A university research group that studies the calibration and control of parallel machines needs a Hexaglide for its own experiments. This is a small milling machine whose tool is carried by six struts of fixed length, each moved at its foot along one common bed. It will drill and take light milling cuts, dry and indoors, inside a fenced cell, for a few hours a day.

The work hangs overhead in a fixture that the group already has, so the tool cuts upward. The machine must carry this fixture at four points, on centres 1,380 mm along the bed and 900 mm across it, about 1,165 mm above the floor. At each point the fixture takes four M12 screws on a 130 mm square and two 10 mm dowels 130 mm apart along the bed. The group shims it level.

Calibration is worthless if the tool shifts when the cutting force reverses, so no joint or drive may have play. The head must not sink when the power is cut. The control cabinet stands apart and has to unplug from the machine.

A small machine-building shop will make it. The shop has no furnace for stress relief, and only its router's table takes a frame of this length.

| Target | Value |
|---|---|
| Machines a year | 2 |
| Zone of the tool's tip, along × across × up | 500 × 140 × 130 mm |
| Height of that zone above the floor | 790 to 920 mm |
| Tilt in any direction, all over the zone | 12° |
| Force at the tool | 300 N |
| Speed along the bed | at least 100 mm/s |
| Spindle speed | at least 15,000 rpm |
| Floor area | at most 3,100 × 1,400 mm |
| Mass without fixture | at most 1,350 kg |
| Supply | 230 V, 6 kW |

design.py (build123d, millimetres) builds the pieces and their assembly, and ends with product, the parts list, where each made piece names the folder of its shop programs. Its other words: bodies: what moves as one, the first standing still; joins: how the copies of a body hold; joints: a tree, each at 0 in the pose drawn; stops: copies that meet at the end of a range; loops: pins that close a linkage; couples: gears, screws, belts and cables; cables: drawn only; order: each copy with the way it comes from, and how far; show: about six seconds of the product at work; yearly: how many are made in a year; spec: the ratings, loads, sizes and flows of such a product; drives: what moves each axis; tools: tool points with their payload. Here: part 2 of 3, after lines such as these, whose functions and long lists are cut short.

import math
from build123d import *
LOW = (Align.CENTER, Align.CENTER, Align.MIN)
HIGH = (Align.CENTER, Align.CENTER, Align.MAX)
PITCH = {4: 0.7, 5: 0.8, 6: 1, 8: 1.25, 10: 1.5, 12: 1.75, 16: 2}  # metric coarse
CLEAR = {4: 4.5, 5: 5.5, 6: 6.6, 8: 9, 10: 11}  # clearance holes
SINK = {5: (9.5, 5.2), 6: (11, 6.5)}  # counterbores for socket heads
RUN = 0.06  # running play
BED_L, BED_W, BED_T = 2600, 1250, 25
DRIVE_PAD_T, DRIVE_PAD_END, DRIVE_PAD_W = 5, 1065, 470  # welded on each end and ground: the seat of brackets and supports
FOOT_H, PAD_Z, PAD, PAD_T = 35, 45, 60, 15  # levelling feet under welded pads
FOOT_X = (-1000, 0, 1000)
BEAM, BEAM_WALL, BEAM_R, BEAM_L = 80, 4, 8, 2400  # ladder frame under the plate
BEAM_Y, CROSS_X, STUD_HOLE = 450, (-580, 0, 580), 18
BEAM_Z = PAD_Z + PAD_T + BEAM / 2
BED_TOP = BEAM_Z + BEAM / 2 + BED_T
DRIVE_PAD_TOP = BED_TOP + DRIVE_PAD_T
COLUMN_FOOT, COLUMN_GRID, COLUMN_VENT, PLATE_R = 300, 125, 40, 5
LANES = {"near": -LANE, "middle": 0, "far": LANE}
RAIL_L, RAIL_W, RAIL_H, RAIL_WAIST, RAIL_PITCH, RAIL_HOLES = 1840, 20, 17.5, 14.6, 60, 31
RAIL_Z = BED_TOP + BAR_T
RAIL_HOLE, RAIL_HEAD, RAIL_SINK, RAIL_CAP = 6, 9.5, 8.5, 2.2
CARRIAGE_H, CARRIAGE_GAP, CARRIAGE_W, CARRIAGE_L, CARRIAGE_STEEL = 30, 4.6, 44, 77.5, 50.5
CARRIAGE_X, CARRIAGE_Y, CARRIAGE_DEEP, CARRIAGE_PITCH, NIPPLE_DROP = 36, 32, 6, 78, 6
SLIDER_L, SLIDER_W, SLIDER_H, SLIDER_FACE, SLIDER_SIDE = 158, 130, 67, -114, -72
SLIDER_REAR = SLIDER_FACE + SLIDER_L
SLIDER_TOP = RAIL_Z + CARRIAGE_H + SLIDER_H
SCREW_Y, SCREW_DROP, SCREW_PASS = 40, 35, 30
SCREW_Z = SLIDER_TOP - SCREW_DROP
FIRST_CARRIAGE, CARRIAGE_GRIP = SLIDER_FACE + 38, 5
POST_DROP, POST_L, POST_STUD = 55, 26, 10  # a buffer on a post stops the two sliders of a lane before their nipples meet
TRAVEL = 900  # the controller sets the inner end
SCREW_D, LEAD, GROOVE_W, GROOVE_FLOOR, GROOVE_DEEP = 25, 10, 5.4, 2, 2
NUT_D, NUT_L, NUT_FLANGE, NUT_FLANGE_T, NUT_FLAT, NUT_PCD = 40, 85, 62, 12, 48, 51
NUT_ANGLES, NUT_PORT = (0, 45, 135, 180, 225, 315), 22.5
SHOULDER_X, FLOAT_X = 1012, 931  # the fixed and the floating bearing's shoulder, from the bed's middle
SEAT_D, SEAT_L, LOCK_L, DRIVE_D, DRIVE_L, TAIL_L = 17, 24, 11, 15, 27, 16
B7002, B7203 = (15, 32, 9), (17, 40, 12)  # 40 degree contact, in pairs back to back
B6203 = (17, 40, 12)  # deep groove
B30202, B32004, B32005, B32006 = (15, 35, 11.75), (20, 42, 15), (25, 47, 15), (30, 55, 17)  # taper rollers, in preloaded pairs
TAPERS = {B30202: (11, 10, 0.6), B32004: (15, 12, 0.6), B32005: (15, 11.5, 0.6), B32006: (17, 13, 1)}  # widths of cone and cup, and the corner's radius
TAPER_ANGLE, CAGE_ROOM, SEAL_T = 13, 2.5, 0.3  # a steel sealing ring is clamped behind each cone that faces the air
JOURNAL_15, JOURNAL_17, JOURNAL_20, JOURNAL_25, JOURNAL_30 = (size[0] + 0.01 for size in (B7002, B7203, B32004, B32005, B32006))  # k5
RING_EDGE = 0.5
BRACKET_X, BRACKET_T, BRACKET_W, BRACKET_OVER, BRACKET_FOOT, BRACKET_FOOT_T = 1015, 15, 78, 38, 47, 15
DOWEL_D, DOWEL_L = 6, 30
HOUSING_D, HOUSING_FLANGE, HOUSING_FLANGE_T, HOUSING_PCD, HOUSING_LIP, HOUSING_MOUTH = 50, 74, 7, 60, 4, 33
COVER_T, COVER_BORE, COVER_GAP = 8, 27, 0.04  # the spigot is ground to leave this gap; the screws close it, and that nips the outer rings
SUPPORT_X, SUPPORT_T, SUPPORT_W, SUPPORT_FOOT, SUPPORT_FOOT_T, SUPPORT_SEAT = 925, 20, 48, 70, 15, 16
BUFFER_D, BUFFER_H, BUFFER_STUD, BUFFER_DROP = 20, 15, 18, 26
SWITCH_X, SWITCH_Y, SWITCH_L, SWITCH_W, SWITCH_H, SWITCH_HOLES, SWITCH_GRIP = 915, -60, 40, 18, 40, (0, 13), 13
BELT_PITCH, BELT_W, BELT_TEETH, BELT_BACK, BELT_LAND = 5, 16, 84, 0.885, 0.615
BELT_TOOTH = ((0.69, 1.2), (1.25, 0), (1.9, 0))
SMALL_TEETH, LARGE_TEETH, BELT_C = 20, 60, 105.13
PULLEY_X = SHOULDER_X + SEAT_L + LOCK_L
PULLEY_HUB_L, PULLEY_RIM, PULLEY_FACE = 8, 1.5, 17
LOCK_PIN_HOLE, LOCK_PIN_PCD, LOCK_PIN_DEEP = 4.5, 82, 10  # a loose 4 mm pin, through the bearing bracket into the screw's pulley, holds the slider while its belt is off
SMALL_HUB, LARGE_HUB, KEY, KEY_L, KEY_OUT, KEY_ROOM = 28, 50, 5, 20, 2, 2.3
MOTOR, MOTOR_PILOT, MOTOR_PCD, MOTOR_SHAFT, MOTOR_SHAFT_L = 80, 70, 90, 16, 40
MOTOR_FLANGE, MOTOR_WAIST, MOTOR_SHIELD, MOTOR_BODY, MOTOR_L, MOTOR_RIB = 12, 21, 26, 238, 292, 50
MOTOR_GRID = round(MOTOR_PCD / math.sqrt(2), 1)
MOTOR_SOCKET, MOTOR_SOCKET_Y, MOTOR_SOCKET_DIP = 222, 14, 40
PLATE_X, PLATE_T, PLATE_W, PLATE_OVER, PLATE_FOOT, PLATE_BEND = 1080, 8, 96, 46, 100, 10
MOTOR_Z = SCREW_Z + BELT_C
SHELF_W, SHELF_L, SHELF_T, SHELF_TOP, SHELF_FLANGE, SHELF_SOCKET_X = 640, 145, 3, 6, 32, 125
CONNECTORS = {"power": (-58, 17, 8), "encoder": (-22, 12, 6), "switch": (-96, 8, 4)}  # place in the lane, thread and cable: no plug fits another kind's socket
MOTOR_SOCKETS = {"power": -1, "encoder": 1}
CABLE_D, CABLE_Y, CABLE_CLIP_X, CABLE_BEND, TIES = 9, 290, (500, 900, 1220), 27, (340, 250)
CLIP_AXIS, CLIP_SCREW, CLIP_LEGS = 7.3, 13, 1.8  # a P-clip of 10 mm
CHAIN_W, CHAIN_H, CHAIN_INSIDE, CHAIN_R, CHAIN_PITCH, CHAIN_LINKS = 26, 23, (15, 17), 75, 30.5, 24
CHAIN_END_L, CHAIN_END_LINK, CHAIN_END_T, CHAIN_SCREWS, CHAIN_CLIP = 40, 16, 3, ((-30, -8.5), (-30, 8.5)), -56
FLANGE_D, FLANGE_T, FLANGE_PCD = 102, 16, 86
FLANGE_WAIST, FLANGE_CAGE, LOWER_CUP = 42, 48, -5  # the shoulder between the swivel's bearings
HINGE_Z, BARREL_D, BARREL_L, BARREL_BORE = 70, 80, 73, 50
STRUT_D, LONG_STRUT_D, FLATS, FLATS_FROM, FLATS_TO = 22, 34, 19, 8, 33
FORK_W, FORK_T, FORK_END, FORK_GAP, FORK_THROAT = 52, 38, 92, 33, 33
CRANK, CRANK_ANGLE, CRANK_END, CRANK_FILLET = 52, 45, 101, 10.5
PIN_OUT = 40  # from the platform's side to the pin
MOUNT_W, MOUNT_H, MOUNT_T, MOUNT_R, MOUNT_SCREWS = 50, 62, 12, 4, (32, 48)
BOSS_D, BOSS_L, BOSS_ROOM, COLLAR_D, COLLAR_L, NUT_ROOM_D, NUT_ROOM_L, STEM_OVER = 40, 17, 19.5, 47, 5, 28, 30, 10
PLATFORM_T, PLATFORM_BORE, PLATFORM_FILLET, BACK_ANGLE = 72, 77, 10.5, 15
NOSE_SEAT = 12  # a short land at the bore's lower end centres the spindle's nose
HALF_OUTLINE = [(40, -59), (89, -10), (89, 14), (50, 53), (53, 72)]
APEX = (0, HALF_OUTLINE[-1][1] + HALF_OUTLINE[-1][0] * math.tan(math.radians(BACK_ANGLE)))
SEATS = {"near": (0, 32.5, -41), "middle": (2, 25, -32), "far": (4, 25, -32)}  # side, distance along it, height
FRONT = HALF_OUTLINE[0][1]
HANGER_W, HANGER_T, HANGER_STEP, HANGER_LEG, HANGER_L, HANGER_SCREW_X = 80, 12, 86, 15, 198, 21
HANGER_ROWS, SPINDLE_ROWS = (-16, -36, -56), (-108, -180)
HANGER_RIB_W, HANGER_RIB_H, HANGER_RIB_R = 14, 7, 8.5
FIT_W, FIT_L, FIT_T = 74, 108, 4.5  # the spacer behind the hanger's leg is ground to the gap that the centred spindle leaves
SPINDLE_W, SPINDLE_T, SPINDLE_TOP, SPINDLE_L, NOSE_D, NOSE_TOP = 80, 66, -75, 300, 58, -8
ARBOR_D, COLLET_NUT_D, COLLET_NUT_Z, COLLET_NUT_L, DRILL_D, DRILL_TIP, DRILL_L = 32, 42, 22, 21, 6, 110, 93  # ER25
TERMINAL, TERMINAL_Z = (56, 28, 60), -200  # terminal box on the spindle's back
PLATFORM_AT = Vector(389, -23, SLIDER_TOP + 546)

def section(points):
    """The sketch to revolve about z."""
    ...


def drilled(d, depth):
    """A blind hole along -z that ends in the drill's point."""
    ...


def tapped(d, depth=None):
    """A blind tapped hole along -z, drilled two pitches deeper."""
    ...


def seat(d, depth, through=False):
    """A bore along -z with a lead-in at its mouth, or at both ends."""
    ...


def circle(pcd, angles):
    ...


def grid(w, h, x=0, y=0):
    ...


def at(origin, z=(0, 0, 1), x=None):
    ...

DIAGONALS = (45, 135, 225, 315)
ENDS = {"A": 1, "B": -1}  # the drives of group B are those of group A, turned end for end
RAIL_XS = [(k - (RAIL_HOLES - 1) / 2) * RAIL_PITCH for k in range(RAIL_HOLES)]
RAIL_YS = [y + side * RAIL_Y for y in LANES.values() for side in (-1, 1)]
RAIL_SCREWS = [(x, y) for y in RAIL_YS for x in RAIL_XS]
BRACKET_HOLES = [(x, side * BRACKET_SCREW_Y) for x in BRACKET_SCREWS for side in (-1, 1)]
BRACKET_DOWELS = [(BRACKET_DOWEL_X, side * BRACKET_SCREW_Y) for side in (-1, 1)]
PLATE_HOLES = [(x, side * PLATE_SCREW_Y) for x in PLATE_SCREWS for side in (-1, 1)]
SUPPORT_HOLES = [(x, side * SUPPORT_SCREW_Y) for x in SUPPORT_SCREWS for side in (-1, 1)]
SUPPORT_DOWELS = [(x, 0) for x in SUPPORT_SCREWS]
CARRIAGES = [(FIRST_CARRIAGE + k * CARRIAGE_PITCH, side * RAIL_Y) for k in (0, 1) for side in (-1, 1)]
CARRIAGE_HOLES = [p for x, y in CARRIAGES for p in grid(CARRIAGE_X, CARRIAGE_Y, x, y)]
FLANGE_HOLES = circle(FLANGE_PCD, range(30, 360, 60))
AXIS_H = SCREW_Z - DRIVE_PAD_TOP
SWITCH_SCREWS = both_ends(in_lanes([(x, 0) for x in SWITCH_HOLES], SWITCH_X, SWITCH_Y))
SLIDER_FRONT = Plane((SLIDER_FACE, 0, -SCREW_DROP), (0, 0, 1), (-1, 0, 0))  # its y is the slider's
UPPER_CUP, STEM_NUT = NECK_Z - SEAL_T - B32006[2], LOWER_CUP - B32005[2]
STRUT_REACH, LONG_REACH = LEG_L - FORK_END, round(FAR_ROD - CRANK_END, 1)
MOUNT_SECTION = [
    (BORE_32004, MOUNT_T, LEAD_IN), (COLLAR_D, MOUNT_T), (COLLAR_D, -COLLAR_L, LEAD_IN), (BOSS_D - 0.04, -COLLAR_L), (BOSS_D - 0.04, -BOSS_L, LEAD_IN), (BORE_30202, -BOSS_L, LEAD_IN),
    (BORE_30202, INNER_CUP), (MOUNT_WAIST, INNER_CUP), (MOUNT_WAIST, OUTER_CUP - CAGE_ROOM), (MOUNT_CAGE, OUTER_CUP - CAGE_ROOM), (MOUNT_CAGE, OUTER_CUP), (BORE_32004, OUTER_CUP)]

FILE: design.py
def make_joint_mount():
    with BuildPart() as mount:
        with BuildSketch():
            RectangleRounded(MOUNT_W, MOUNT_H, MOUNT_R)
            Circle((COLLAR_D + B32004[1]) / 4, mode=Mode.SUBTRACT)
        extrude(amount=MOUNT_T)
        revolve(section(MOUNT_SECTION), Axis.Z)
        with Locations(*[(x, y, MOUNT_T) for x, y in grid(*MOUNT_SCREWS)]):
            CounterBoreHole(CLEAR[6] / 2, SINK[6][0] / 2, SINK[6][1])
    return mount.part


# ---------------------------------------------------------------- platform

PLATFORM_OUTLINE = HALF_OUTLINE + [APEX] + [(-x, y) for x, y in HALF_OUTLINE[::-1]]
NOSE_BORE, COLLAR_ROOM = NOSE_D + 0.03, (COLLAR_D + 0.5, COLLAR_L + 0.5)
HANGER_HOLES = [(side * HANGER_SCREW_X, z) for z in HANGER_ROWS for side in (-1, 1)]
SPINDLE_HOLES = [(side * HANGER_SCREW_X, z) for z in SPINDLE_ROWS for side in (-1, 1)]


def mount_seat(way, lane):
    """The plane of a joint mount on the platform: z outward, y up."""
    side, along, height = SEATS[lane]
    a, b = (Vector(way * x, y, height) for x, y in PLATFORM_OUTLINE[side : side + 2])
    run = (b - a).normalized()
    return Plane(a + run * along, run * way, run.cross(Vector(0, 0, way)))


def make_platform():
    with BuildPart() as platform:
        with BuildSketch() as outline:
            Polygon(*PLATFORM_OUTLINE, align=None)
            fillet([v for v in outline.vertices() if math.dist((abs(v.X), v.Y), HALF_OUTLINE[3]) < 0.01], PLATFORM_FILLET)
        extrude(amount=-PLATFORM_T)
        add(seat(PLATFORM_BORE, PLATFORM_T - NOSE_SEAT), mode=Mode.SUBTRACT)
        with Locations(at((0, 0, -PLATFORM_T), (0, 0, -1))):
            add(seat(NOSE_BORE, NOSE_SEAT), mode=Mode.SUBTRACT)
        with Locations(*[mount_seat(way, lane) for way in ENDS.values() for lane in LANES]):
            Cylinder(COLLAR_ROOM[0] / 2, COLLAR_ROOM[1], align=HIGH, mode=Mode.SUBTRACT)
            with Locations((0, 0, -COLLAR_ROOM[1])):
                add(seat(BOSS_D, BOSS_ROOM - COLLAR_ROOM[1]), mode=Mode.SUBTRACT)
            Cylinder(NUT_ROOM_D / 2, NUT_ROOM_L, align=HIGH, mode=Mode.SUBTRACT)
            with Locations(*grid(*MOUNT_SCREWS)):
                add(tapped(6), mode=Mode.SUBTRACT)
        with Locations(Plane.XZ.offset(-FRONT)):
            with Locations(*HANGER_HOLES):
                add(tapped(6), mode=Mode.SUBTRACT)
    return platform.part


LEG_BACK = -SPINDLE_T / 2 - FIT_T
LEG_FRONT = LEG_BACK - HANGER_LEG


def make_hanger():
    with BuildPart() as hanger:
        with BuildSketch(Plane.YZ):
            Polygon(
                (FRONT, 0), (FRONT - HANGER_T, 0), (FRONT - HANGER_T, -HANGER_STEP), (LEG_FRONT, -HANGER_STEP), (LEG_FRONT, -HANGER_L),
                (LEG_BACK, -HANGER_L), (LEG_BACK, -PLATFORM_T), (FRONT, -PLATFORM_T), align=None)
        extrude(amount=HANGER_W / 2, both=True)
        with Locations((0, LEG_FRONT, -HANGER_STEP)):
            Box(HANGER_RIB_W, HANGER_RIB_H, HANGER_L - HANGER_STEP, align=(Align.CENTER, Align.MAX, Align.MAX))
        roots = [e for e in hanger.edges().filter_by(Axis.Y) if math.dist((abs(e.center().X), e.center().Z), (HANGER_RIB_W / 2, -HANGER_STEP)) < 0.01]
        fillet(roots, HANGER_RIB_R)
        for face, holes in ((FRONT - HANGER_T, HANGER_HOLES), (LEG_FRONT, SPINDLE_HOLES)):
            with Locations(Plane.XZ.offset(-face)):
                with Locations(*holes):
                    CounterBoreHole(CLEAR[6] / 2, SINK[6][0] / 2, SINK[6][1])
    return hanger.part


FIT_Z = sum(SPINDLE_ROWS) / 2
FIT_HOLES = [(x, z - FIT_Z) for x, z in SPINDLE_HOLES]


def make_spindle_spacer():
    with BuildPart() as spacer:
        with BuildSketch():
            RectangleRounded(FIT_W, FIT_L, PLATE_R)
            with Locations(*FIT_HOLES):
                Circle(CLEAR[6] / 2, mode=Mode.SUBTRACT)
        extrude(amount=FIT_T)
    return spacer.part


# ---------------------------------------------------------------- bought: fasteners and bearings


def turned(points):
    with BuildPart() as piece:
        revolve(section(points), Axis.Z)
    return piece.part


def ring(bore, outside, width):
    return turned([(bore, 0), (outside, 0), (outside, width), (bore, width)])


def socketed(points, top, flats, deep):
    with BuildPart() as screw:
        revolve(section(points), Axis.Z)
        with BuildSketch(Plane.XY.offset(top)):
            RegularPolygon(flats / 2, 6, major_radius=False)
        extrude(amount=-deep, mode=Mode.SUBTRACT)
    return screw.part


def make_cap_screw(d, length):
    head, flats = {4: (7, 3), 5: (8.5, 4), 6: (10, 5), 8: (13, 6), 10: (16, 8)}[d]  # ISO 4762
    return socketed([(0, -length), (d, -length, 0.5), (d, 0), (head, 0), (head, d, d / 10), (0, d)], d, flats, 0.55 * d)


def make_sunk_screw(d, length):
    head = 2.24 * d  # ISO 10642
    return socketed([(0, -length), (d, -length, d / 10), (d, (d - head) / 2), (head, 0), (0, 0)], 0, 0.625 * d, 0.45 * d)


def make_button_screw():
    return socketed([(0, -30), (6, -30, 0.6), (6, 0), (10.5, 0), (10.5, 0.5), (9.5, 1.3), (7.4, 2.5), (4.8, 3.3), (0, 3.3)], 3.3, 4, 2.1)  # ISO 7380 M6 x 30


def make_set_screw(length):
    return socketed([(0, -length), (4, -length, 0.5), (4, 0), (0, 0)], 0, 2, 2)  # ISO 4026 M4


def make_hex_nut(d, flats, height):
    with BuildPart() as nut:
        with BuildSketch():
            RegularPolygon(flats / 2, 6, major_radius=False)
        extrude(amount=height)
        corner = 0.06 * flats
        revolve(section([(d, 0), (flats, 0), (1.2 * flats, corner), (1.2 * flats, height - corner), (flats, height), (d, height)]), Axis.Z, mode=Mode.INTERSECT)
    return nut.part


def make_insert_nut():
    with BuildPart() as nut:  # ISO 7040 M6
        add(make_hex_nut(6, 10, 5.2))
        revolve(section([(6, 5.2), (9.4, 5.2), (8, 7), (6, 7)]), Axis.Z)
    return nut.part


def make_lock_nut(d, outside, height, collar=3):
    """The collar holds a nylon ring; a nut without one locks by its pegs."""
    top = [(outside - 4.4, height - collar), (outside - 4.4, height)] if collar else []
    with BuildPart() as nut:
        revolve(section([(d, 0), (outside - 4, 0), (outside, 1.2), (outside, height - collar), *top, (d, height)]), Axis.Z)
        with PolarLocations(outside / 2, 4):
            Box(4, 4, height, align=LOW, mode=Mode.SUBTRACT)
    return nut.part


def make_dowel(d):
    """ISO 8735, m6: a puller screws into its top."""
    puller = {6: 4, 10: 6}[d]
    core = puller - PITCH[puller]
    return turned([(0, 0), (d + 0.01, 0, d / 10), (d + 0.01, DOWEL_L, 0.3), (core, DOWEL_L), (core, DOWEL_L - 10), (0, DOWEL_L - 10)])


def make_inner_ring(bore, outside, width):
    land, sink = bore + 0.32 * (outside - bore), 0.1 * (outside - bore)
    return turned([(bore, 0, RING_EDGE), (land, 0), (land, 0.25 * width), (land - sink, 0.4 * width), (land - sink, 0.6 * width), (land, 0.75 * width), (land, width), (bore, width, RING_EDGE)])


def make_outer_ring(bore, outside, width):
    """With its balls, which run in the inner ring's track, and its seals."""
    land, sink, rim = bore + 0.32 * (outside - bore) + 0.1, 0.1 * (outside - bore), outside - 0.28 * (outside - bore)
    half = [(outside, 0, RING_EDGE), (rim, 0), (rim, 0.6), (land, 0.6), (land, 0.25 * width), (land - sink, 0.4 * width)]
    return turned(half + [(d, width - z, *edge) for d, z, *edge in half[::-1]])


def taper_track(size, z):
    """The diameter of a cup's track at z from its back."""
    return size[1] - 0.4 * (size[1] - size[0]) + 2 * z * math.tan(math.radians(TAPER_ANGLE))


def taper_rib(size):
    return size[0] + 0.55 * (size[1] - size[0])


def make_cup(size):
    """The outer ring of a taper roller bearing, with its back on z = 0."""
    _, width, r = TAPERS[size]
    return turned([(size[1], 0, r), (size[1], width), (taper_track(size, width), width), (taper_track(size, 0), 0)])


def make_cone(size):
    (bore, _, back), (width, cup, r) = size, TAPERS[size]
    return turned([(bore, back - width, 0.3), (taper_track(size, back - width) - 0.02, back - width), (taper_track(size, cup) - 0.02, cup), (taper_rib(size), back), (bore, back, r)])


def make_seal(size):
    """Lies on the cone's back; its rim runs on the cup's face."""
    (bore, outside, back), (_, cup, r), knee = size, TAPERS[size], taper_rib(size) + 0.5
    return turned([(bore + 2 * r, back), (knee, back), (outside - 2.4, cup + 0.02), (outside - 1.6, cup + 0.02), (knee + 0.4, back + SEAL_T), (bore + 2 * r, back + SEAL_T)])


def make_circlip():
    with BuildPart() as clip:  # DIN 471, 17 x 1
        with BuildSketch():
            with Locations((0, 0.46)):
                Circle(9.94)
            with Locations((0, -8.4)):
                Rectangle(10.1, 7)
            Circle(11.9, mode=Mode.INTERSECT)
            Circle(8.1, mode=Mode.SUBTRACT)
            Rectangle(3.3, 14, align=(Align.CENTER, Align.MAX), mode=Mode.SUBTRACT)
            with Locations((-3.35, -9.6), (3.35, -9.6)):
                Circle(0.85, mode=Mode.SUBTRACT)
        extrude(amount=1)
    return clip.part


def make_key():
    with BuildPart() as key:  # DIN 6885 A
        with BuildSketch():
            SlotOverall(KEY_L, KEY)
        extrude(amount=KEY)
    return key.part


def key_place(d, z):
    """Where the key lies on a shaft along z, on its +x side."""
    return at((d / 2 + KEY_OUT - KEY, 0, z), (1, 0, 0), (0, 0, 1))


# ---------------------------------------------------------------- bought: guides and ball screws


def rail_profile(length, play):
    w, n, h = RAIL_W / 2 + play, RAIL_WAIST / 2 + play, RAIL_H
    half = [(w, -play), (w, h * 0.45), (n, h * 0.58), (n, h * 0.68), (w, h * 0.8), (w, h * 0.95 + play), (w - h * 0.05, h + play)]
    with BuildPart() as bar:
        with BuildSketch(Plane.YZ):
            Polygon(*half, *[(-y, z) for y, z in half[::-1]], align=None)
        extrude(amount=length / 2, both=True)
    return bar.part


def make_rail():
    with BuildPart() as rail:
        add(rail_profile(RAIL_L, 0))
        with Locations(*[(x, 0, RAIL_H) for x in RAIL_XS]):
            CounterBoreHole(RAIL_HOLE / 2, RAIL_HEAD / 2, RAIL_SINK)
    return rail.part


def make_rail_cap():
    with BuildPart() as cap:
        Cylinder(RAIL_HEAD / 2, RAIL_CAP, align=HIGH)  # as driven in, without the ribs that grip
    return cap.part


def make_carriage():
    with BuildPart() as carriage:
        with Locations((0, 0, CARRIAGE_GAP)):
            Box(CARRIAGE_STEEL, CARRIAGE_W, CARRIAGE_H - CARRIAGE_GAP, align=LOW)
            Box(CARRIAGE_L, CARRIAGE_W - 1.4, CARRIAGE_H - CARRIAGE_GAP - 1.2, align=LOW)  # ball returns and end seals
        with Locations(at((-CARRIAGE_L / 2, 0, CARRIAGE_H - NIPPLE_DROP), (-1, 0, 0))):
            add(turned([(0, 0), (8, 0), (8, 4), (4.5, 4), (4.5, 7), (6.5, 9), (4, 12), (0, 12)]))  # grease nipple
        add(rail_profile(CARRIAGE_L, 0.15), mode=Mode.SUBTRACT)
        with Locations(*[(x, y, CARRIAGE_H) for x, y in grid(CARRIAGE_X, CARRIAGE_Y)]):
            Cylinder(5 / 2, CARRIAGE_DEEP, align=HIGH, mode=Mode.SUBTRACT)
    return carriage.part


THREAD_L = SHOULDER_X + FLOAT_X
DRIVE_KEY_Z = SEAT_L + LOCK_L + DRIVE_L / 2


def ball_thread(length):
    """The rolled right-hand thread from z = 0 down, sewn from copies of one turn."""
    r, flank, turns = SCREW_D / 2, (GROOVE_W - GROOVE_FLOOR) / 2, math.ceil(length / LEAD) + 2
    outline = [(r, 0), (r - GROOVE_DEEP, flank), (r - GROOVE_DEEP, GROOVE_W - flank), (r, GROOVE_W), (r, LEAD)]
    coils = [Edge.make_helix(LEAD, LEAD, x, center=(0, 0, z)) for x, z in outline]
    turn = [Face.make_surface_from_curves(a, b) for a, b in zip(coils, coils[1:])]
    ramp = Face.make_surface_from_curves(coils[0], Edge.make_line((0, 0, 0), (0, 0, LEAD)))
    step = Face(Wire.make_polygon([(0, 0, 0), *[(x, 0, z) for x, z in outline], (0, 0, LEAD)]))
    faces = [Pos(0, 0, LEAD * k) * face for k in range(turns) for face in turn] + [Pos(0, 0, z) * face for z in (0, LEAD * turns) for face in (ramp, step)]
    with BuildPart() as thread:
        add(Pos(0, 0, 0.8 - LEAD * turns) * Solid(Shell(faces)).fix())
        Box(2 * SCREW_D, 2 * SCREW_D, length, align=HIGH, mode=Mode.INTERSECT)
    return thread.part


def make_ball_screw():
    """Along z, with the fixed bearing's shoulder at z = 0 and the drive end above it."""
    top, groove = SEAT_L + LOCK_L, -THREAD_L - B6203[2]
    with BuildPart() as screw:
        add(ball_thread(THREAD_L))
        revolve(section([(0, 0), (JOURNAL_17, 0), (JOURNAL_17, SEAT_L - 1), (SEAT_D, SEAT_L - 1), (SEAT_D, top, 0.5), (DRIVE_D, top), (DRIVE_D, top + DRIVE_L, 0.5), (0, top + DRIVE_L)]), Axis.Z)
        revolve(section([(0, -THREAD_L), (JOURNAL_17, -THREAD_L), (JOURNAL_17, groove), (16.2, groove), (16.2, groove - 1.1), (SEAT_D, groove - 1.1), (SEAT_D, -THREAD_L - TAIL_L, 0.5), (0, -THREAD_L - TAIL_L)]), Axis.Z)
        with Locations(key_place(DRIVE_D, DRIVE_KEY_Z)):
            add(make_key(), mode=Mode.SUBTRACT)
    return screw.part


def make_ball_nut():
    """The flange seats at z = 0, the body lies below it."""
    with BuildPart() as nut:
        with BuildSketch():
            Circle(NUT_FLANGE / 2)
            Rectangle(NUT_FLANGE, NUT_FLAT, mode=Mode.INTERSECT)
            with Locations(*circle(NUT_PCD, NUT_ANGLES)):
                Circle(CLEAR[6] / 2, mode=Mode.SUBTRACT)
        extrude(amount=NUT_FLANGE_T)
        revolve(section([(0, 0), (NUT_D, 0), (NUT_D, NUT_FLANGE_T - NUT_L, 0.8), (0, NUT_FLANGE_T - NUT_L)]), Axis.Z)
        Hole(SCREW_D / 2)
        with Locations((0, 0, NUT_FLANGE_T), (0, 0, NUT_FLANGE_T - NUT_L)):
            Cylinder((SCREW_D + NUT_D) / 4, 2, mode=Mode.SUBTRACT)  # seats of the wipers
        with Locations(Rot(0, 0, NUT_PORT) * at((NUT_FLANGE / 2, 0, NUT_FLANGE_T / 2), (1, 0, 0))):
            add(drilled(6 - PITCH[6], 8), mode=Mode.SUBTRACT)  # grease port, M6
    return nut.part


# ---------------------------------------------------------------- bought: belt stage and motors


def pulley(teeth, bore, hub):
    outside, face = teeth * BELT_PITCH / math.pi - 2 * BELT_LAND, PULLEY_HUB_L + PULLEY_RIM
    with BuildSketch() as groove:
        Polygon((0.3, 1.44), (-1.25, 0.72), (-1.25, -0.72), (0.3, -1.44), align=None)
    with BuildPart() as wheel:
        with BuildSketch(Plane.XY.offset(face)):
            Circle(outside / 2)
            with PolarLocations(outside / 2, teeth):
                add(groove.sketch, mode=Mode.SUBTRACT)
        extrude(amount=PULLEY_FACE)
        with Locations((0, 0, PULLEY_HUB_L), (0, 0, face + PULLEY_FACE)):
            Cylinder(outside / 2 + 2.5, PULLEY_RIM, align=LOW)
        Cylinder(hub / 2, PULLEY_HUB_L, align=LOW)
        Hole(bore / 2)
        Box(bore / 2 + KEY_ROOM, KEY, face + PULLEY_FACE + PULLEY_RIM, align=(Align.MIN, Align.CENTER, Align.MIN), mode=Mode.SUBTRACT)
        with Locations(at((0, 0, PULLEY_HUB_L / 2), (0, 1, 0))):
            Cylinder(4 / 2, hub, align=LOW, mode=Mode.SUBTRACT)  # for the set screw
    return wheel.part


def make_screw_pulley():
    with BuildPart() as wheel:
        add(pulley(LARGE_TEETH, DRIVE_D, LARGE_HUB))
        with Locations(*[(x, y, PULLEY_HUB_L) for x, y in circle(LOCK_PIN_PCD, (-45,))]):  # opposite the bracket's hole
            Cylinder(LOCK_PIN_HOLE / 2, LOCK_PIN_DEEP, align=LOW, mode=Mode.SUBTRACT)
    return wheel.part


def make_motor_pulley():
    return pulley(SMALL_TEETH, MOTOR_SHAFT, SMALL_HUB)


BELT_R = [teeth * BELT_PITCH / (2 * math.pi) for teeth in (LARGE_TEETH, SMALL_TEETH)]
BELT_LEAN = math.asin((BELT_R[0] - BELT_R[1]) / BELT_C)


def belt_point(s, h):
    """The point s along the loop, clockwise from the large pulley's top, and h outside the pitch line."""
    (r1, r2), a, run = BELT_R, BELT_LEAN, BELT_C * math.cos(BELT_LEAN)
    if s < run:
        return (r1 + h) * math.sin(a) + s * math.cos(a), (r1 + h) * math.cos(a) - s * math.sin(a)
    s -= run
    if s < r2 * (math.pi - 2 * a):
        t = math.pi / 2 - a - s / r2
        return BELT_C + (r2 + h) * math.cos(t), (r2 + h) * math.sin(t)
    s -= r2 * (math.pi - 2 * a)
    if s < run:
        return BELT_C + (r2 + h) * math.sin(a) - s * math.cos(a), -(r2 + h) * math.cos(a) - s * math.sin(a)
    t = a - math.pi / 2 - (s - run) / r1
    return (r1 + h) * math.cos(t), (r1 + h) * math.sin(t)


def make_belt():
    half = [(u, -BELT_LAND - depth) for u, depth in BELT_TOOTH]
    first = BELT_C * math.cos(BELT_LEAN) + BELT_R[1] * (math.pi / 2 - BELT_LEAN)  # a tooth lies in the small pulley's outermost groove
    inside = [belt_point((first + k * BELT_PITCH + u) % (BELT_TEETH * BELT_PITCH), h) for k in range(BELT_TEETH) for u, h in [(-u, h) for u, h in half[::-1]] + half]
    (r1, r2), a = [r + BELT_BACK for r in BELT_R], BELT_LEAN
    top1, top2 = (r1 * math.sin(a), r1 * math.cos(a)), (BELT_C + r2 * math.sin(a), r2 * math.cos(a))
    with BuildPart() as belt:
        with BuildSketch():
            with BuildLine():
                Line(top1, top2)
                ThreePointArc(top2, (BELT_C + r2, 0), (top2[0], -top2[1]))
                Line((top2[0], -top2[1]), (top1[0], -top1[1]))
                ThreePointArc((top1[0], -top1[1]), (-r1, 0), top1)
            make_face()
            Polygon(*inside[::-1], align=None, mode=Mode.SUBTRACT)
        extrude(amount=BELT_W / 2, both=True)
    return belt.part


def motor_core():
    """The motor's section without its ribs, whose corners leave a way to its screws."""
    with BuildSketch() as core:
        RegularPolygon(MOTOR / 2 - 0.5, 4, major_radius=False)
        Rectangle(MOTOR, MOTOR, mode=Mode.INTERSECT)
    return core.sketch


def motor_outline():
    with BuildSketch() as outline:
        Rectangle(MOTOR, MOTOR_RIB)
        Rectangle(MOTOR_RIB, MOTOR)
        chamfer([v for v in outline.vertices() if max(abs(v.X), abs(v.Y)) > MOTOR / 2 - 1], 3)
        add(motor_core())
    return outline.sketch


def motor_socket(side):
    """The mouth of a socket under the motor, whose shaft points to +z and whose +x is up."""
    dip = math.radians(MOTOR_SOCKET_DIP)
    way = Vector(-math.sin(dip), 0, math.cos(dip))
    return at(Vector(-MOTOR / 2 - 12, side * MOTOR_SOCKET_Y, -MOTOR_SOCKET) + way * 17, way, (0, 1, 0))


def make_motor_flange():
    with BuildPart() as flange:
        with BuildSketch():
            RectangleRounded(MOTOR, MOTOR, 3)
            with Locations(*grid(MOTOR_GRID, MOTOR_GRID)):
                Circle(CLEAR[6] / 2, mode=Mode.SUBTRACT)
        extrude(amount=-MOTOR_FLANGE)
        extrude(motor_core(), amount=-MOTOR_WAIST)  # the ribs are cut back behind the flange
        extrude(Pos(0, 0, -MOTOR_WAIST) * motor_outline(), amount=MOTOR_WAIST - MOTOR_SHIELD)
        Cylinder(MOTOR_PILOT / 2, 3, align=LOW)
        Hole(MOTOR_SHAFT / 2 + 1 + RUN / 2)
    return flange.part


def make_motor_stator():
    with BuildPart() as stator:
        extrude(Pos(0, 0, -MOTOR_SHIELD) * motor_outline(), amount=MOTOR_SHIELD - MOTOR_BODY)
        with Locations((0, 0, -MOTOR_SHIELD)):
            Cylinder(20.5, 140, align=HIGH, mode=Mode.SUBTRACT)
            Cylinder(MOTOR_SHAFT / 2 + 1 + RUN / 2, MOTOR_BODY, align=HIGH, mode=Mode.SUBTRACT)
        for kind, side in MOTOR_SOCKETS.items():
            d = CONNECTORS[kind][1]
            with Locations((-MOTOR / 2, side * MOTOR_SOCKET_Y, -MOTOR_SOCKET)):
                Box(23, 24, 24, align=(Align.MAX, Align.CENTER, Align.CENTER))
            with Locations(motor_socket(side)):
                Cylinder(d / 2 + 2, 17, align=HIGH)
                Cylinder(d / 2, 12, align=LOW)
    return stator.part


def make_motor_cap():
    with BuildPart() as cap:
        with BuildSketch(Plane.XY.offset(-MOTOR_BODY)) as outline:
            Rectangle(MOTOR - 2, MOTOR - 2)
            chamfer(outline.vertices(), 22)
        extrude(amount=MOTOR_BODY - MOTOR_L)
        chamfer(cap.edges().group_by(Axis.Z)[0], 2)
        with Locations((0, 0, -MOTOR_BODY)):
            Cylinder(MOTOR / 2 - 6, MOTOR_L - MOTOR_BODY - 4, align=HIGH, mode=Mode.SUBTRACT)
    return cap.part


MOTOR_KEY_Z = MOTOR_SHAFT_L - KEY_L / 2 - 3


def make_motor_rotor():
    """With its magnets, and the encoder's disc under the cap."""
    neck = MOTOR_SHAFT + 2
    with BuildPart() as rotor:
        revolve(section([
            (0, MOTOR_SHAFT_L), (MOTOR_SHAFT, MOTOR_SHAFT_L, 0.5), (MOTOR_SHAFT, 3), (neck, 3), (neck, -MOTOR_SHIELD - RUN), (40, -MOTOR_SHIELD - RUN), (40, -MOTOR_SHIELD - 140 + RUN),
            (neck, -MOTOR_SHIELD - 140 + RUN), (neck, -MOTOR_BODY - 12), (44, -MOTOR_BODY - 12), (44, -MOTOR_BODY - 14), (0, -MOTOR_BODY - 14)]), Axis.Z)
        with Locations(key_place(MOTOR_SHAFT, MOTOR_KEY_Z)):
            add(make_key(), mode=Mode.SUBTRACT)
    return rotor.part


# ---------------------------------------------------------------- bought: spindle and tool

SPINDLE_SOCKET = at((TERMINAL[0] / 2 + 5, SPINDLE_T / 2 + TERMINAL[1] / 2, TERMINAL_Z), (1, 0, 0))
SPINDLE_FAN = 36  # height of the fan's cowl
COLLET_TOP = COLLET_NUT_Z + COLLET_NUT_L
ARBOR_TOP, COLLET_L = COLLET_TOP - 9, 34


def make_spindle_body():
    with BuildPart() as body:
        with BuildSketch(Plane.XY.offset(SPINDLE_TOP)) as outline:
            Rectangle(SPINDLE_W, SPINDLE_T)
            chamfer(outline.vertices(), 3)
        extrude(amount=-SPINDLE_L - SPINDLE_TOP)
        with Locations((0, SPINDLE_T / 2, TERMINAL_Z)):
            Box(*TERMINAL, align=(Align.CENTER, Align.MIN, Align.CENTER))
        with Locations(SPINDLE_SOCKET):
            Cylinder(21 / 2, 5, align=HIGH)
            Cylinder(17 / 2, 12, align=LOW)
        with Locations((0, 0, SPINDLE_TOP)):
            Cylinder(17, 150, align=HIGH, mode=Mode.SUBTRACT)
            Cylinder(6 + RUN / 2, SPINDLE_L + SPINDLE_TOP - 10, align=HIGH, mode=Mode.SUBTRACT)
            with Locations(*grid(SPINDLE_W - 18, SPINDLE_T - 18)):
                Cylinder(2.5, SPINDLE_L, align=HIGH, mode=Mode.SUBTRACT)  # cooling air
        with Locations((0, 0, 2 - SPINDLE_L)):
            Cylinder(SPINDLE_T / 2 - 3, SPINDLE_FAN - 12, align=LOW, mode=Mode.SUBTRACT)
            with GridLocations(8, 1, 6, 1):
                Box(4, 36, 4, mode=Mode.SUBTRACT)  # the fan's grille
        with Locations(Plane.XZ.offset(SPINDLE_T / 2)):
            with Locations(*SPINDLE_HOLES):
                Cylinder(6 / 2, 14, align=HIGH, mode=Mode.SUBTRACT)
    return body.part


def make_spindle_nose():
    bore = ARBOR_D - 2 + RUN
    with BuildPart() as nose:
        revolve(section([(bore, SPINDLE_TOP), (NOSE_D, SPINDLE_TOP), (NOSE_D, NOSE_TOP, 1), (NOSE_D - 8, NOSE_TOP), (NOSE_D - 8, NOSE_TOP - 1.5), (bore, NOSE_TOP - 1.5)]), Axis.Z)
        with Locations(*[(x, y, NOSE_TOP) for x, y in circle(NOSE_D - 16, (60, 150, 240, 330))]):
            Cylinder(2, 6, align=HIGH, mode=Mode.SUBTRACT)  # for a pin spanner
    return nose.part


def make_spindle_shaft():
    d, floor = ARBOR_D - 2, 6 - SPINDLE_L
    with BuildPart() as shaft:
        revolve(section([
            (0, floor), (52, floor), (52, floor + 14), (12, floor + 14), (12, SPINDLE_TOP - 150 + RUN), (33, SPINDLE_TOP - 150 + RUN), (33, SPINDLE_TOP - RUN), (d, SPINDLE_TOP - RUN), (d, NOSE_TOP),
            (ARBOR_D, NOSE_TOP), (ARBOR_D, ARBOR_TOP, 1), (25, ARBOR_TOP), (25 - 2 * 26 * math.tan(math.radians(8)), ARBOR_TOP - 26), (0, ARBOR_TOP - 26)]), Axis.Z)  # ER25 taper
        with Locations(*[at((0, 0, NOSE_TOP + 4), x=(math.cos(a), math.sin(a), 0)) * Pos(27, 0) for a in (math.radians(55), math.radians(235))]):
            Box(27, ARBOR_D, 12, align=LOW, mode=Mode.SUBTRACT)  # spanner flats
    return shaft.part


def make_collet():
    low = COLLET_TOP - COLLET_L
    with BuildPart() as collet:
        revolve(section([(DRILL_D, low), (25 - 2 * (ARBOR_TOP - low) * math.tan(math.radians(8)), low), (25, ARBOR_TOP), (25, COLLET_TOP - 6), (18, COLLET_TOP), (DRILL_D, COLLET_TOP)]), Axis.Z)
        with Locations((0, 0, COLLET_TOP)):
            with PolarLocations(0, 3):
                Box(26, 0.8, COLLET_L - 6, align=HIGH, mode=Mode.SUBTRACT)
    return collet.part


def make_collet_nut():
    with BuildPart() as nut:
        revolve(section([(ARBOR_D, COLLET_NUT_Z), (COLLET_NUT_D, COLLET_NUT_Z, 1), (COLLET_NUT_D, COLLET_TOP, 2), (18, COLLET_TOP), (25, COLLET_TOP - 6), (ARBOR_D, COLLET_TOP - 6)]), Axis.Z)
        with Locations((0, 0, COLLET_NUT_Z)):
            with PolarLocations(COLLET_NUT_D / 2, 6, start_angle=15):
                Box(5, 6, 11, align=LOW, mode=Mode.SUBTRACT)  # for the hook spanner
    return nut.part


def make_drill():
    fluted = 57
    with BuildSketch(Plane.XY.offset(DRILL_TIP - fluted)) as web:
        Circle(DRILL_D / 2)
        with PolarLocations(DRILL_D / 2 - 0.4, 2):
            Circle(2, mode=Mode.SUBTRACT)
    with BuildPart() as drill:
        add(Solid.extrude_linear_with_rotation(web.sketch.face(), (0, 0, DRILL_TIP - fluted), (0, 0, fluted), 540))
        revolve(section([(0, DRILL_TIP - 0.01), (2 * DRILL_D, DRILL_TIP - 3.6), (2 * DRILL_D, DRILL_TIP + 1), (0, DRILL_TIP + 1)]), Axis.Z, mode=Mode.SUBTRACT)  # 118 degree point
        with Locations((0, 0, DRILL_TIP - DRILL_L)):
            Cylinder(DRILL_D / 2, DRILL_L - fluted, align=LOW)
    return drill.part


# ---------------------------------------------------------------- bought: feet, buffers and electrics

PLUG_L, SOCKET_HEX = {17: 52, 12: 42, 8: 32}, 4
TIE_OFF = (LONG_STRUT_D + CABLE_D) / 2


def make_foot_stud():
    with BuildPart() as stud:
        revolve(section([(0, -21.5), (12, -21.5), (12, 0), (16, 0), (16, 80, 1.2), (0, 80)]), Axis.Z)
        with BuildSketch():
            RegularPolygon(12, 6, major_radius=False)
        extrude(amount=-9)
        with Locations((0, 0, -21.5)):
            Sphere(10.5)
    return stud.part


def make_foot_base():
    with BuildPart() as base:
        revolve(section([(0, -FOOT_H), (80, -FOOT_H), (80, 5.2 - FOOT_H), (36, -20.7), (30, -16.5), (0, -16.5)]), Axis.Z)
        with Locations((0, 0, -21.5)):
            Sphere(10.55, mode=Mode.SUBTRACT)
    return base.part


def make_buffer_stud():
    return turned([(0, -BUFFER_STUD), (6, -BUFFER_STUD, 0.6), (6, 0), (BUFFER_D - 2, 0), (BUFFER_D - 2, 1.5), (0, 1.5)])


def make_buffer():
    return turned([(0, 1.5), (BUFFER_D - 2, 1.5), (BUFFER_D - 2, 0), (BUFFER_D, 0), (BUFFER_D - 3, BUFFER_H, 0.9), (0, BUFFER_H)])


def make_home_switch():
    with BuildPart() as switch:
        Box(SWITCH_L, SWITCH_W, SWITCH_H, align=LOW)
        fillet(switch.edges().filter_by(Axis.Z), 2)
        with Locations(*[(x, 0, SWITCH_H) for x in SWITCH_HOLES]):
            CounterBoreHole(CLEAR[4] / 2, 4, SWITCH_H - SWITCH_GRIP)
        with Locations((-12, 0, SWITCH_H)):
            Cylinder(6, 0.5, align=LOW)  # the sensing face: the slider's edge passes 1.5 over it, 7 before the buffer
    return switch.part

def make_socket(d):
    """A keyed bulkhead coupler: the flange seats at z = 0, and a plug screws on each end."""
    with BuildPart() as socket:
        revolve(section([(0, -10), (d - 3, -10), (d - 3, -18), (d, -18, 0.5), (d, 16, 0.5), (d - 3, 16), (d - 3, 8), (0, 8)]), Axis.Z)
        with BuildSketch():
            RegularPolygon(d / 2 + 2.5, 6, major_radius=False)
        extrude(amount=SOCKET_HEX)
        with Locations((d / 2 - 1.5, 0, 8), (d / 2 - 1.5, 0, -18)):
            Box(1.6, 1.5, 8, align=LOW)  # the keys
    return socket.part


def make_plug(d):
    return turned([(0, 12), (d, 12), (d, 0), (d + 5, 0, 0.8), (d + 5, 15, 0.8), (d + 2, 15), (d + 2, PLUG_L[d] - 14), (0.7 * d, PLUG_L[d]), (0, PLUG_L[d])])


def make_chain_end():
    """The chain begins at x = 0; the tongue lies behind it, on z = 0."""
    with BuildPart() as end:
        Box(CHAIN_END_L, CHAIN_W, CHAIN_END_T, align=(Align.MAX, Align.CENTER, Align.MIN))
        Box(CHAIN_END_LINK, CHAIN_W, CHAIN_H, align=(Align.MAX, Align.CENTER, Align.MIN))
        with Locations((0, 0, CHAIN_H / 2)):
            Box(2 * CHAIN_END_LINK, *CHAIN_INSIDE, mode=Mode.SUBTRACT)
        with Locations(*CHAIN_SCREWS):
            Hole(CLEAR[4] / 2)
    return end.part


def make_earth_tag():
    with BuildPart() as tag:
        with BuildSketch():
            Circle(6)
            Rectangle(20, 6, align=(Align.MIN, Align.CENTER))
            Circle(3.2, mode=Mode.SUBTRACT)
        extrude(amount=1)
        with Locations(at((12, 0, 3), (1, 0, 0))):
            Cylinder(2.8, 8, align=LOW)  # the crimp
    return tag.part


def make_cable_clip():
    """The cable runs along y; the screw goes through both legs."""
    with BuildPart() as clip:
        with BuildSketch(Plane.XZ):
            with Locations((0, CLIP_AXIS)):
                Circle(CLIP_AXIS)
            Rectangle(CLIP_SCREW + 6, CLIP_LEGS, align=(Align.MIN, Align.MIN))
            with Locations((0, CLIP_AXIS)):
                Circle(CABLE_D / 2, mode=Mode.SUBTRACT)
        extrude(amount=6, both=True)
        with Locations((CLIP_SCREW, 0)):
            Hole(5.3 / 2)
    return clip.part


def make_cable_tie():
    """Round the strut, on z, and the cable beside it."""
    def loop(grow):
        with BuildSketch() as hull:
            Circle(LONG_STRUT_D / 2 + grow)
            with Locations((TIE_OFF, 0)):
                Circle(CABLE_D / 2 + grow)
            sin = (LONG_STRUT_D - CABLE_D) / 2 / TIE_OFF
            side = [(x + (r + grow) * sin, (r + grow) * math.sqrt(1 - sin**2)) for x, r in ((0, LONG_STRUT_D / 2), (TIE_OFF, CABLE_D / 2))]
            Polygon(*[(x, -y) for x, y in side], *side[::-1], align=None)
        return hull.sketch

    with BuildPart() as tie:
        extrude(loop(1.3), amount=2.4, both=True)
        with Locations((TIE_OFF + CABLE_D / 2 + 3, 0)):
            Box(5.6, 8, 7.9)
        extrude(loop(0), amount=4, both=True, mode=Mode.SUBTRACT)
    return tie.part


# ---------------------------------------------------------------- where each copy stands, what holds it, and the way it goes in

X, Y, Z = Vector(1, 0, 0), Vector(0, 1, 0), Vector(0, 0, 1)
places, bodies, joins = {}, {"frame": []}, []
joints, loops, couples, stops, drives, cables, order = [], [], [], [], [], [], []


def put(piece, place, body="frame"):
    """Sets one more copy of the piece, and gives its name."""
    places.setdefault(piece, []).append(place)
    name = f"{piece}-{len(places[piece])}"
    bodies.setdefault(body, []).append(name)
    return name


def screws(size, face, holes, body="frame"):
    return [put(f"Screw {size}", face * Pos(x, y), body) for x, y in holes]


def step(copies, way=None, travel=None):
    copies = [copies] if isinstance(copies, str) else list(copies)
    return {"put": copies, "from": list(way), "travel": travel} if way else {"put": copies}


def group(name, steps, way=None, travel=None, **more):
    """Builds these aside, after the groups that they hold, then brings them in as one."""
    return [*[s for s in steps if "group" in s], {"group": name, "steps": [s for s in steps if "group" not in s]}, step("@" + name, way, travel) | more]


def bearing(kind, place, shaft, housing):
    """A bearing pressed on a shaft and into a housing, each given as (copy, body). Gives its inner and outer ring."""
    rings = [put(f"{kind} inner ring", place, shaft[1]), put(f"{kind} outer ring", place, housing[1])]
    joins.extend([ring, holder[0], "press"] for ring, holder in zip(rings, (shaft, housing)) if holder[0])
    return rings


def sealed(kind, place, shaft, housing):
    """A taper roller bearing with its sealing ring. Gives cone, cup and ring."""
    return *bearing(kind, place, shaft, housing), put(f"{kind} sealing ring", place, shaft[1])


def dowels(top, holes, piece="Dowel"):
    """Driven in flush with the face top."""
    pins = [put(piece, top * Pos(x, y, -DOWEL_L)) for x, y in holes]
    joins.extend([pin, bed, "press"] for pin in pins)
    return pins


def buffer(place, body="frame"):
    return [put(piece, place, body) for piece in ("Buffer stud", "Buffer")]


def hinge(name, on, moves, point, axis, **more):
    joints.append({"name": name, "type": "hinge", "on": on, "moves": moves, "at": list(point), "axis": list(axis), **more})


def cable(d, *through):
    cables.append({"d": d, "finish": "black rubber", "through": [[body, list(point), list(Vector(way).normalized())] for body, point, way in through]})


def spot(place, *point):
    return (place * Pos(*point)).position


def axis_of(place, *way):
    return spot(place, *way) - place.position


def leg_points(way, lane, platform):
    """For a place of the platform: the centres of fork pin and lower hinge, and the axes of mount, pin and strut."""
    face = platform * mount_seat(way, lane).location
    pin, normal, y, z = spot(face, 0, 0, PIN_OUT), axis_of(face, 0, 0, 1), LANES[lane], SLIDER_TOP + HINGE_Z
    crank, end, reach = FORKS[lane]
    centre = Vector(pin.X + way * math.sqrt((reach + end) ** 2 + crank**2 - (pin.Y - y) ** 2 - (pin.Z - z) ** 2), y, z)
    line = (pin - centre).normalized()
    across = normal.cross(line).normalized()
    return pin, centre, normal, across, line.rotate(Axis((0, 0, 0), across), -math.degrees(math.atan2(crank, reach + end)))


PLATFORM = Pos(PLATFORM_AT)
FORKS = {"near": (0, FORK_END, STRUT_REACH), "middle": (0, FORK_END, STRUT_REACH), "far": (CRANK, CRANK_END, LONG_REACH)}
CARRYING = "B middle"  # the leg on which the platform is first set
units = {}
LEGS = {f"{end} {lane}": (way, lane) for end, way in ENDS.items() for lane in LANES}

# Screws, studs and the fork pins' nuts are set with medium threadlocker; the other nuts lock themselves. The taper bearings are packed with grease.
# The bed is welded with its rail bars and drive pads, stress relieved at 600 C and pressed flat within 1 mm.
# Then the seats of all rails, brackets and supports are milled and ground in one setting; they are drilled, and stay bare of paint.
long_beams = [put("Long beam", Pos(0, side * BEAM_Y, BEAM_Z)) for side in (-1, 1)]
cross_beams = [put("Cross beam", Pos(x, 0, BEAM_Z)) for x in CROSS_X]
TURN = {way: Rot(0, 0, 90 - 90 * way) for way in ENDS.values()}
cross_beams += [put("End beam", TURN[way] * Pos((BEAM_L - BEAM) / 2, 0, BEAM_Z)) for way in ENDS.values()]
bed = put("Bed plate", Pos(0, 0, BED_TOP))
FEET = [(x, side * BEAM_Y) for side in (-1, 1) for x in FOOT_X]
pads = [put("Foot pad", Pos(x, y, PAD_Z)) for x, y in FEET]
seats = [put("Rail bar", Pos(0, y, BED_TOP)) for y in LANES.values()] + [put("Drive pad", Pos(0, 0, BED_TOP) * TURN[way]) for way in ENDS.values()]
joins += [[beam, cross, "weld"] for beam in long_beams for cross in cross_beams] + [[bed, beam, "weld"] for beam in long_beams + cross_beams]  # MAG fillets
joins += [[pad, long_beams[y > 0], "weld"] for pad, (x, y) in zip(pads, FEET)] + [[piece, bed, "weld"] for piece in seats]
order += [step(long_beams[0]), step(cross_beams, Y, 200), step(long_beams[1], Y, 200), step(pads, -Z, 30), step(bed, Z, 100), step(seats, Z, 30)]
for k, (x, y) in enumerate(FEET, 1):
    foot = [put(piece, Pos(x, y, FOOT_H)) for piece in ("Foot stud", "Foot base")]
    order += group(f"foot {k}", [step(foot), step(put("Foot nut", Pos(x, y, PAD_Z - 8)), Z, 90)], -Z, 90)

# Each rail is clamped against its flank of the bar's rib while its screws are tightened. Then the home switches.
rails = [put("Rail", Pos(0, y, RAIL_Z)) for y in RAIL_YS]
rail_caps = [put("Rail cap", Pos(x, y, RAIL_Z + RAIL_H)) for x, y in RAIL_SCREWS]
joins += [[cap, rails[k // RAIL_HOLES], "press"] for k, cap in enumerate(rail_caps)]
order += [step(rails, Z, 50), step(screws("M5x16", Pos(0, 0, RAIL_Z + RAIL_H - RAIL_SINK), RAIL_SCREWS), Z, 40), step(rail_caps, Z, 10)]
switches_at = {name: Pos(0, LANES[lane], BED_TOP) * TURN[way] * Pos(SWITCH_X, SWITCH_Y) for name, (way, lane) in LEGS.items()}
order += [step([put("Home switch", place) for place in switches_at.values()], Z, 40), step(screws("M4x20", Pos(0, 0, BED_TOP + SWITCH_GRIP), SWITCH_SCREWS), Z, 40)]


def slider_unit(name, way, lane):
    """A slider on its four carriages, and its swivel. Gives the steps that run the one on, and those that fit the other."""
    _, centre, _, _, along = leg_points(way, lane, PLATFORM)
    body, head = f"{name} slider", f"{name} head"
    top = Pos(centre.X, centre.Y, SLIDER_TOP) * TURN[way]
    slider = put("Slider", top, body)
    carriages = [put("Carriage", top * Pos(x, y, RAIL_Z - SLIDER_TOP) * Rot(0, 0, 180 * (x > FIRST_CARRIAGE)), body) for x, y in CARRIAGES]  # nipples outward
    steps = [step(slider), step(carriages, -Z, 30), step(screws("M5x10", top * Pos(0, 0, CARRIAGE_GRIP - SLIDER_H), CARRIAGE_HOLES, body), Z, 90)]
    if way < 0:
        post_at = top * SLIDER_FRONT.location * Pos(SCREW_DROP - POST_DROP, 0)
        steps += [step(put("Buffer post", post_at, body), X, 20), step(buffer(post_at * Pos(0, 0, POST_L), body), X, 30)]

    flange, stem = put("Swivel flange", top, body), put("Swivel stem", at(top.position, x=Vector(along.X, along.Y)), head)
    cone, cup, seal = sealed("32006", top * Pos(0, 0, UPPER_CUP), (stem, head), (flange, body))
    lower_cone, lower_cup = bearing("32005", top * at((0, 0, LOWER_CUP), -Z, X), (stem, head), (flange, body))
    nut = put("Lock nut M25", top * at((0, 0, STEM_NUT), -Z, X), head)
    swivel = [step(flange), step(cup, Z, 30), step(lower_cup, -Z, 30), *group(f"{name} stem", [step(stem), step(seal, -Z, 60), step(cone, -Z, 60)], Z, 60), step(lower_cone, -Z, 30), step(nut, -Z, 20)]
    swivel = [*group(f"{name} swivel", swivel, Z, 50), step(screws("M6x20", top * Pos(0, 0, FLANGE_T - SINK[6][1]), FLANGE_HOLES, body), Z, 60)]

    outer = way * (SUPPORT_X - BUFFER_H - SLIDER_REAR) - centre.X
    joints.append({"name": name, "type": "slide", "on": "frame", "moves": body, "at": [centre.X, centre.Y, RAIL_Z + CARRIAGE_H], "axis": list(X), "range": sorted((outer, outer - way * TRAVEL))})
    hinge(f"{name} swivel", body, head, top.position, Z)
    units[name] = {"slider": slider, "top": top, "outer": outer}
    return group(f"{name} slider", steps, X * way, round(SHOULDER_X + 200 - way * centre.X)), swivel


def screw_unit(name, way, lane):
    """A ball screw with its nut. Its frame has z along the screw toward the motor, and x up."""
    unit = units[name]
    unit["lane"] = Pos(0, LANES[lane], 0) * TURN[way]
    unit["axis"] = unit["lane"] * at((0, -SCREW_Y, SCREW_Z), X, Z)
    unit["screw"] = put("Ball screw", unit["axis"] * Pos(0, 0, SHOULDER_X), f"{name} screw")
    face = unit["top"] * SLIDER_FRONT.location * Pos(0, -SCREW_Y)
    unit["nut"] = put("Ball nut", face, f"{name} slider")
    unit["nut screws"] = screws("M6x20", face * Pos(0, 0, NUT_FLANGE_T), circle(NUT_PCD, NUT_ANGLES), f"{name} slider")
    hinge(f"{name} screw", "frame", f"{name} screw", spot(unit["axis"], 0, 0, SHOULDER_X + B7203[2]), X)
    couples.append({"follows": f"{name} screw", "drive": name, "ratio": -360 / LEAD, "between": [unit["screw"], unit["nut"]], "unit": True})
    return [step([unit["screw"], unit["nut"]], -X, 2300)]


def floating_end(name, way, lane):
    """The support at the far end of a screw; its buffer stops the lane's other slider."""
    unit, other = units[name], f"{'B' if way > 0 else 'A'} {lane}"
    foot = Pos(0, LANES[lane], DRIVE_PAD_TOP) * TURN[-way] * Pos(SUPPORT_X, SCREW_Y)
    support = put("Floating support", foot)
    stop = buffer(foot * at((0, 0, AXIS_H - BUFFER_DROP), -X, Z))
    rings = bearing("6203", unit["axis"] * Pos(0, 0, -FLOAT_X - B6203[2]), (unit["screw"], f"{name} screw"), (None, "frame"))
    clip = put("Circlip", unit["axis"] * Pos(0, 0, -FLOAT_X - B6203[2] - 1), f"{name} screw")
    joins.append([clip, unit["screw"], "snap"])
    stops.append({"joint": other, "at": units[other]["outer"], "between": [units[other]["slider"], stop[1]]})
    out, sole = -X * way, foot * Pos(0, 0, SUPPORT_FOOT_T)
    unit["dowels"] = dowels(sole, SUPPORT_DOWELS)
    return [*group(f"{name} support", [step(support), step(stop, -out, 30)], out, 30), step(screws("M8x35", sole, SUPPORT_HOLES), Z, 120), step(rings, out, 24), step(clip, out, 10)]


def connector(place, y, d):
    """A bulkhead socket in the shelf, with the machine's plug on it. Gives the steps, and the end of the plug's cable."""
    socket_at = place * Pos(BEAM_L / 2 + SHELF_SOCKET_X, y, BEAM_Z + SHELF_TOP)
    plug_at = socket_at * Pos(0, 0, SOCKET_HEX)
    return [step(put(f"Socket M{d}", socket_at), Z, 40), step(put(f"Plug M{d}", plug_at), Z, 20)], ("frame", spot(plug_at, 0, 0, PLUG_L[d]), -Z)


def fixed_end(name, way, lane):
    """The fixed bearing; then the screw is aligned, and pinned there."""
    unit, body, out = units[name], f"{name} screw", X * way
    line, foot = unit["axis"], unit["lane"] * Pos(BRACKET_X, -SCREW_Y, DRIVE_PAD_TOP)
    bracket = put("Bearing bracket", foot)
    housing = put("Bearing housing", line * Pos(0, 0, BRACKET_X))
    cover_at = line * Pos(0, 0, BRACKET_X - HOUSING_FLANGE_T - COVER_GAP)
    pair = [bearing("7203", line * Pos(0, 0, SHOULDER_X + k * B7203[2]), (unit["screw"], body), (None, "frame")) for k in (1, 0)]
    inside = [step(bracket), step(housing, -out, 90), step(pair[0], -out, 90), step(pair[1], -out, 90), step(put("Bearing cover", cover_at), -out, 70),
              step(screws("M5x20", cover_at * at((0, 0, SINK[5][1] - COVER_T), -Z, X), circle(HOUSING_PCD, DIAGONALS)), -out, 70)]
    sole = foot * Pos(0, 0, BRACKET_FOOT_T)
    steps = [*group(f"{name} bearing", inside, out, 120), step(screws("M8x35", sole, BRACKET_HOLES), Z, 40), step(put("Screw lock nut", line * Pos(0, 0, SHOULDER_X + SEAT_L), body), out, 60)]
    # By a dial gauge on the slider, bracket and support are tapped over until the screw lies within 0.02 of its rails' line, and tightened.
    # Only then are their dowels' holes drilled and reamed through foot, pad and bed. The nut is tightened last, close to the fixed bearing.
    return steps + [step(unit["dowels"] + dowels(sole, BRACKET_DOWELS), Z, 35), step(unit["nut screws"], -out, 40)]


def driven_end(name, way, lane):
    """Belt stage and motor, and the cables of motor and home switch."""
    unit, body, rotor, out = units[name], f"{name} screw", f"{name} rotor", X * way
    lane_at, line = unit["lane"], unit["axis"]
    wheel_at = line * Pos(0, 0, PULLEY_X)
    key = put("Key", line * key_place(DRIVE_D, SHOULDER_X + DRIVE_KEY_Z), body)
    large = put("Screw pulley", wheel_at, body)
    steps = [step(key, Z, 20), step(large, out, 50), step(put("Set screw M4x16", wheel_at * at((0, DRIVE_D / 2 + 16, PULLEY_HUB_L / 2), Y), body), axis_of(line, 0, 1, 0), 24)]

    plate_at = lane_at * Pos(PLATE_X, -SCREW_Y, BED_TOP)
    steps += [step(put("Motor bracket", plate_at), Z, 300), step(screws("M8x20", plate_at * Pos(0, 0, PLATE_T), PLATE_HOLES), Z, 40)]
    motor_at = lane_at * at((PLATE_X + PLATE_T, -SCREW_Y, MOTOR_Z), -X, Z)
    case = [put(piece, motor_at) for piece in ("Motor stator", "Motor flange", "Motor cap")]
    shaft = put("Motor rotor", motor_at, rotor)
    motor_key = put("Key", motor_at * key_place(MOTOR_SHAFT, MOTOR_KEY_Z), rotor)
    pinion_at = wheel_at * Pos(BELT_C, 0, 0)
    small = put("Motor pulley", pinion_at, rotor)
    grub = put("Set screw M4x6", pinion_at * at((0, MOTOR_SHAFT / 2 + 6, PULLEY_HUB_L / 2), Y), rotor)
    belt = put("Belt", wheel_at * Pos(0, 0, PULLEY_HUB_L + PULLEY_RIM + PULLEY_FACE / 2))
    plugs_at = {kind: motor_at * motor_socket(side) for kind, side in MOTOR_SOCKETS.items()}
    plugging = [step(put(f"Plug M{CONNECTORS[kind][1]}", place), axis_of(place, 0, 0, 1), 30) for kind, place in plugs_at.items()]
    steps += group(f"{name} motor", [step(case + [shaft]), step(motor_key, Z, 60), step(small, -out, 50), step(grub, axis_of(line, 0, 1, 0), 20), *plugging], out, 80)
    motor_holes = grid(MOTOR_GRID, MOTOR_GRID)
    nuts = [put("Nut M6", motor_at * at((x, y, -MOTOR_FLANGE), -Z, (-y, x, 0))) for x, y in motor_holes]  # a flat toward the motor keeps each from turning
    steps += [step([put("Button screw M6x30", motor_at * Pos(x, y, PLATE_T)) for x, y in motor_holes], -out, 60), step(nuts, out, 320)]
    steps.append({"put": [belt], "in_place": "wound"})  # an endless belt, hung on both pulleys while the motor rests at the bottom of its slots
    hinge(rotor, "frame", rotor, motor_at.position, X)
    couples.append({"follows": rotor, "drive": body, "between": [small, large], "belt": belt})  # 60 to 20 teeth
    # 2.4 N m x 3 on a lead of 10, at 86% with the drag of the preloads. The drive's torque limit is 4.2 N m; 750 rpm keeps the screw under its whirling speed.
    drives.append({"joint": name, "by": [case[0], shaft], "rated": 3900, "peak": 6800, "speed": 125, "brake": True})

    edge = BED_L / 2
    for kind, (y, d, thick) in CONNECTORS.items():
        fitting, tail = connector(lane_at, y, d)
        steps += fitting
        if kind == "switch":  # it lies on the pad, between the bracket and the next lane's support, then on the bed
            start, beside = ("frame", spot(switches_at[name], SWITCH_L / 2, 0, DRIVE_PAD_T + thick), out), -SCREW_Y - BRACKET_W / 2 - 3.5
            on_pad, on_bed = ((BRACKET_X - BRACKET_FOOT, DRIVE_PAD_END), beside, DRIVE_PAD_T), ((PLATE_X + 20, edge), y, 0)
            way_there = [((x, across, z + thick / 2 + 0.2), out) for run, across, z in (on_pad, on_bed) for x in run]
        else:
            start = ("frame", spot(plugs_at[kind], 0, 0, PLUG_L[d]), axis_of(plugs_at[kind], 0, 0, 1))
            way_there = [((edge - 2 * CABLE_BEND, y, 2 * CABLE_BEND), -Z), ((edge - CABLE_BEND, y, CABLE_BEND), out), ((edge - 2, y, CABLE_BEND), out)]
        cable(thick, start, *[("frame", spot(lane_at, x, across, BED_TOP + z), heading) for (x, across, z), heading in way_there], tail)
    return steps
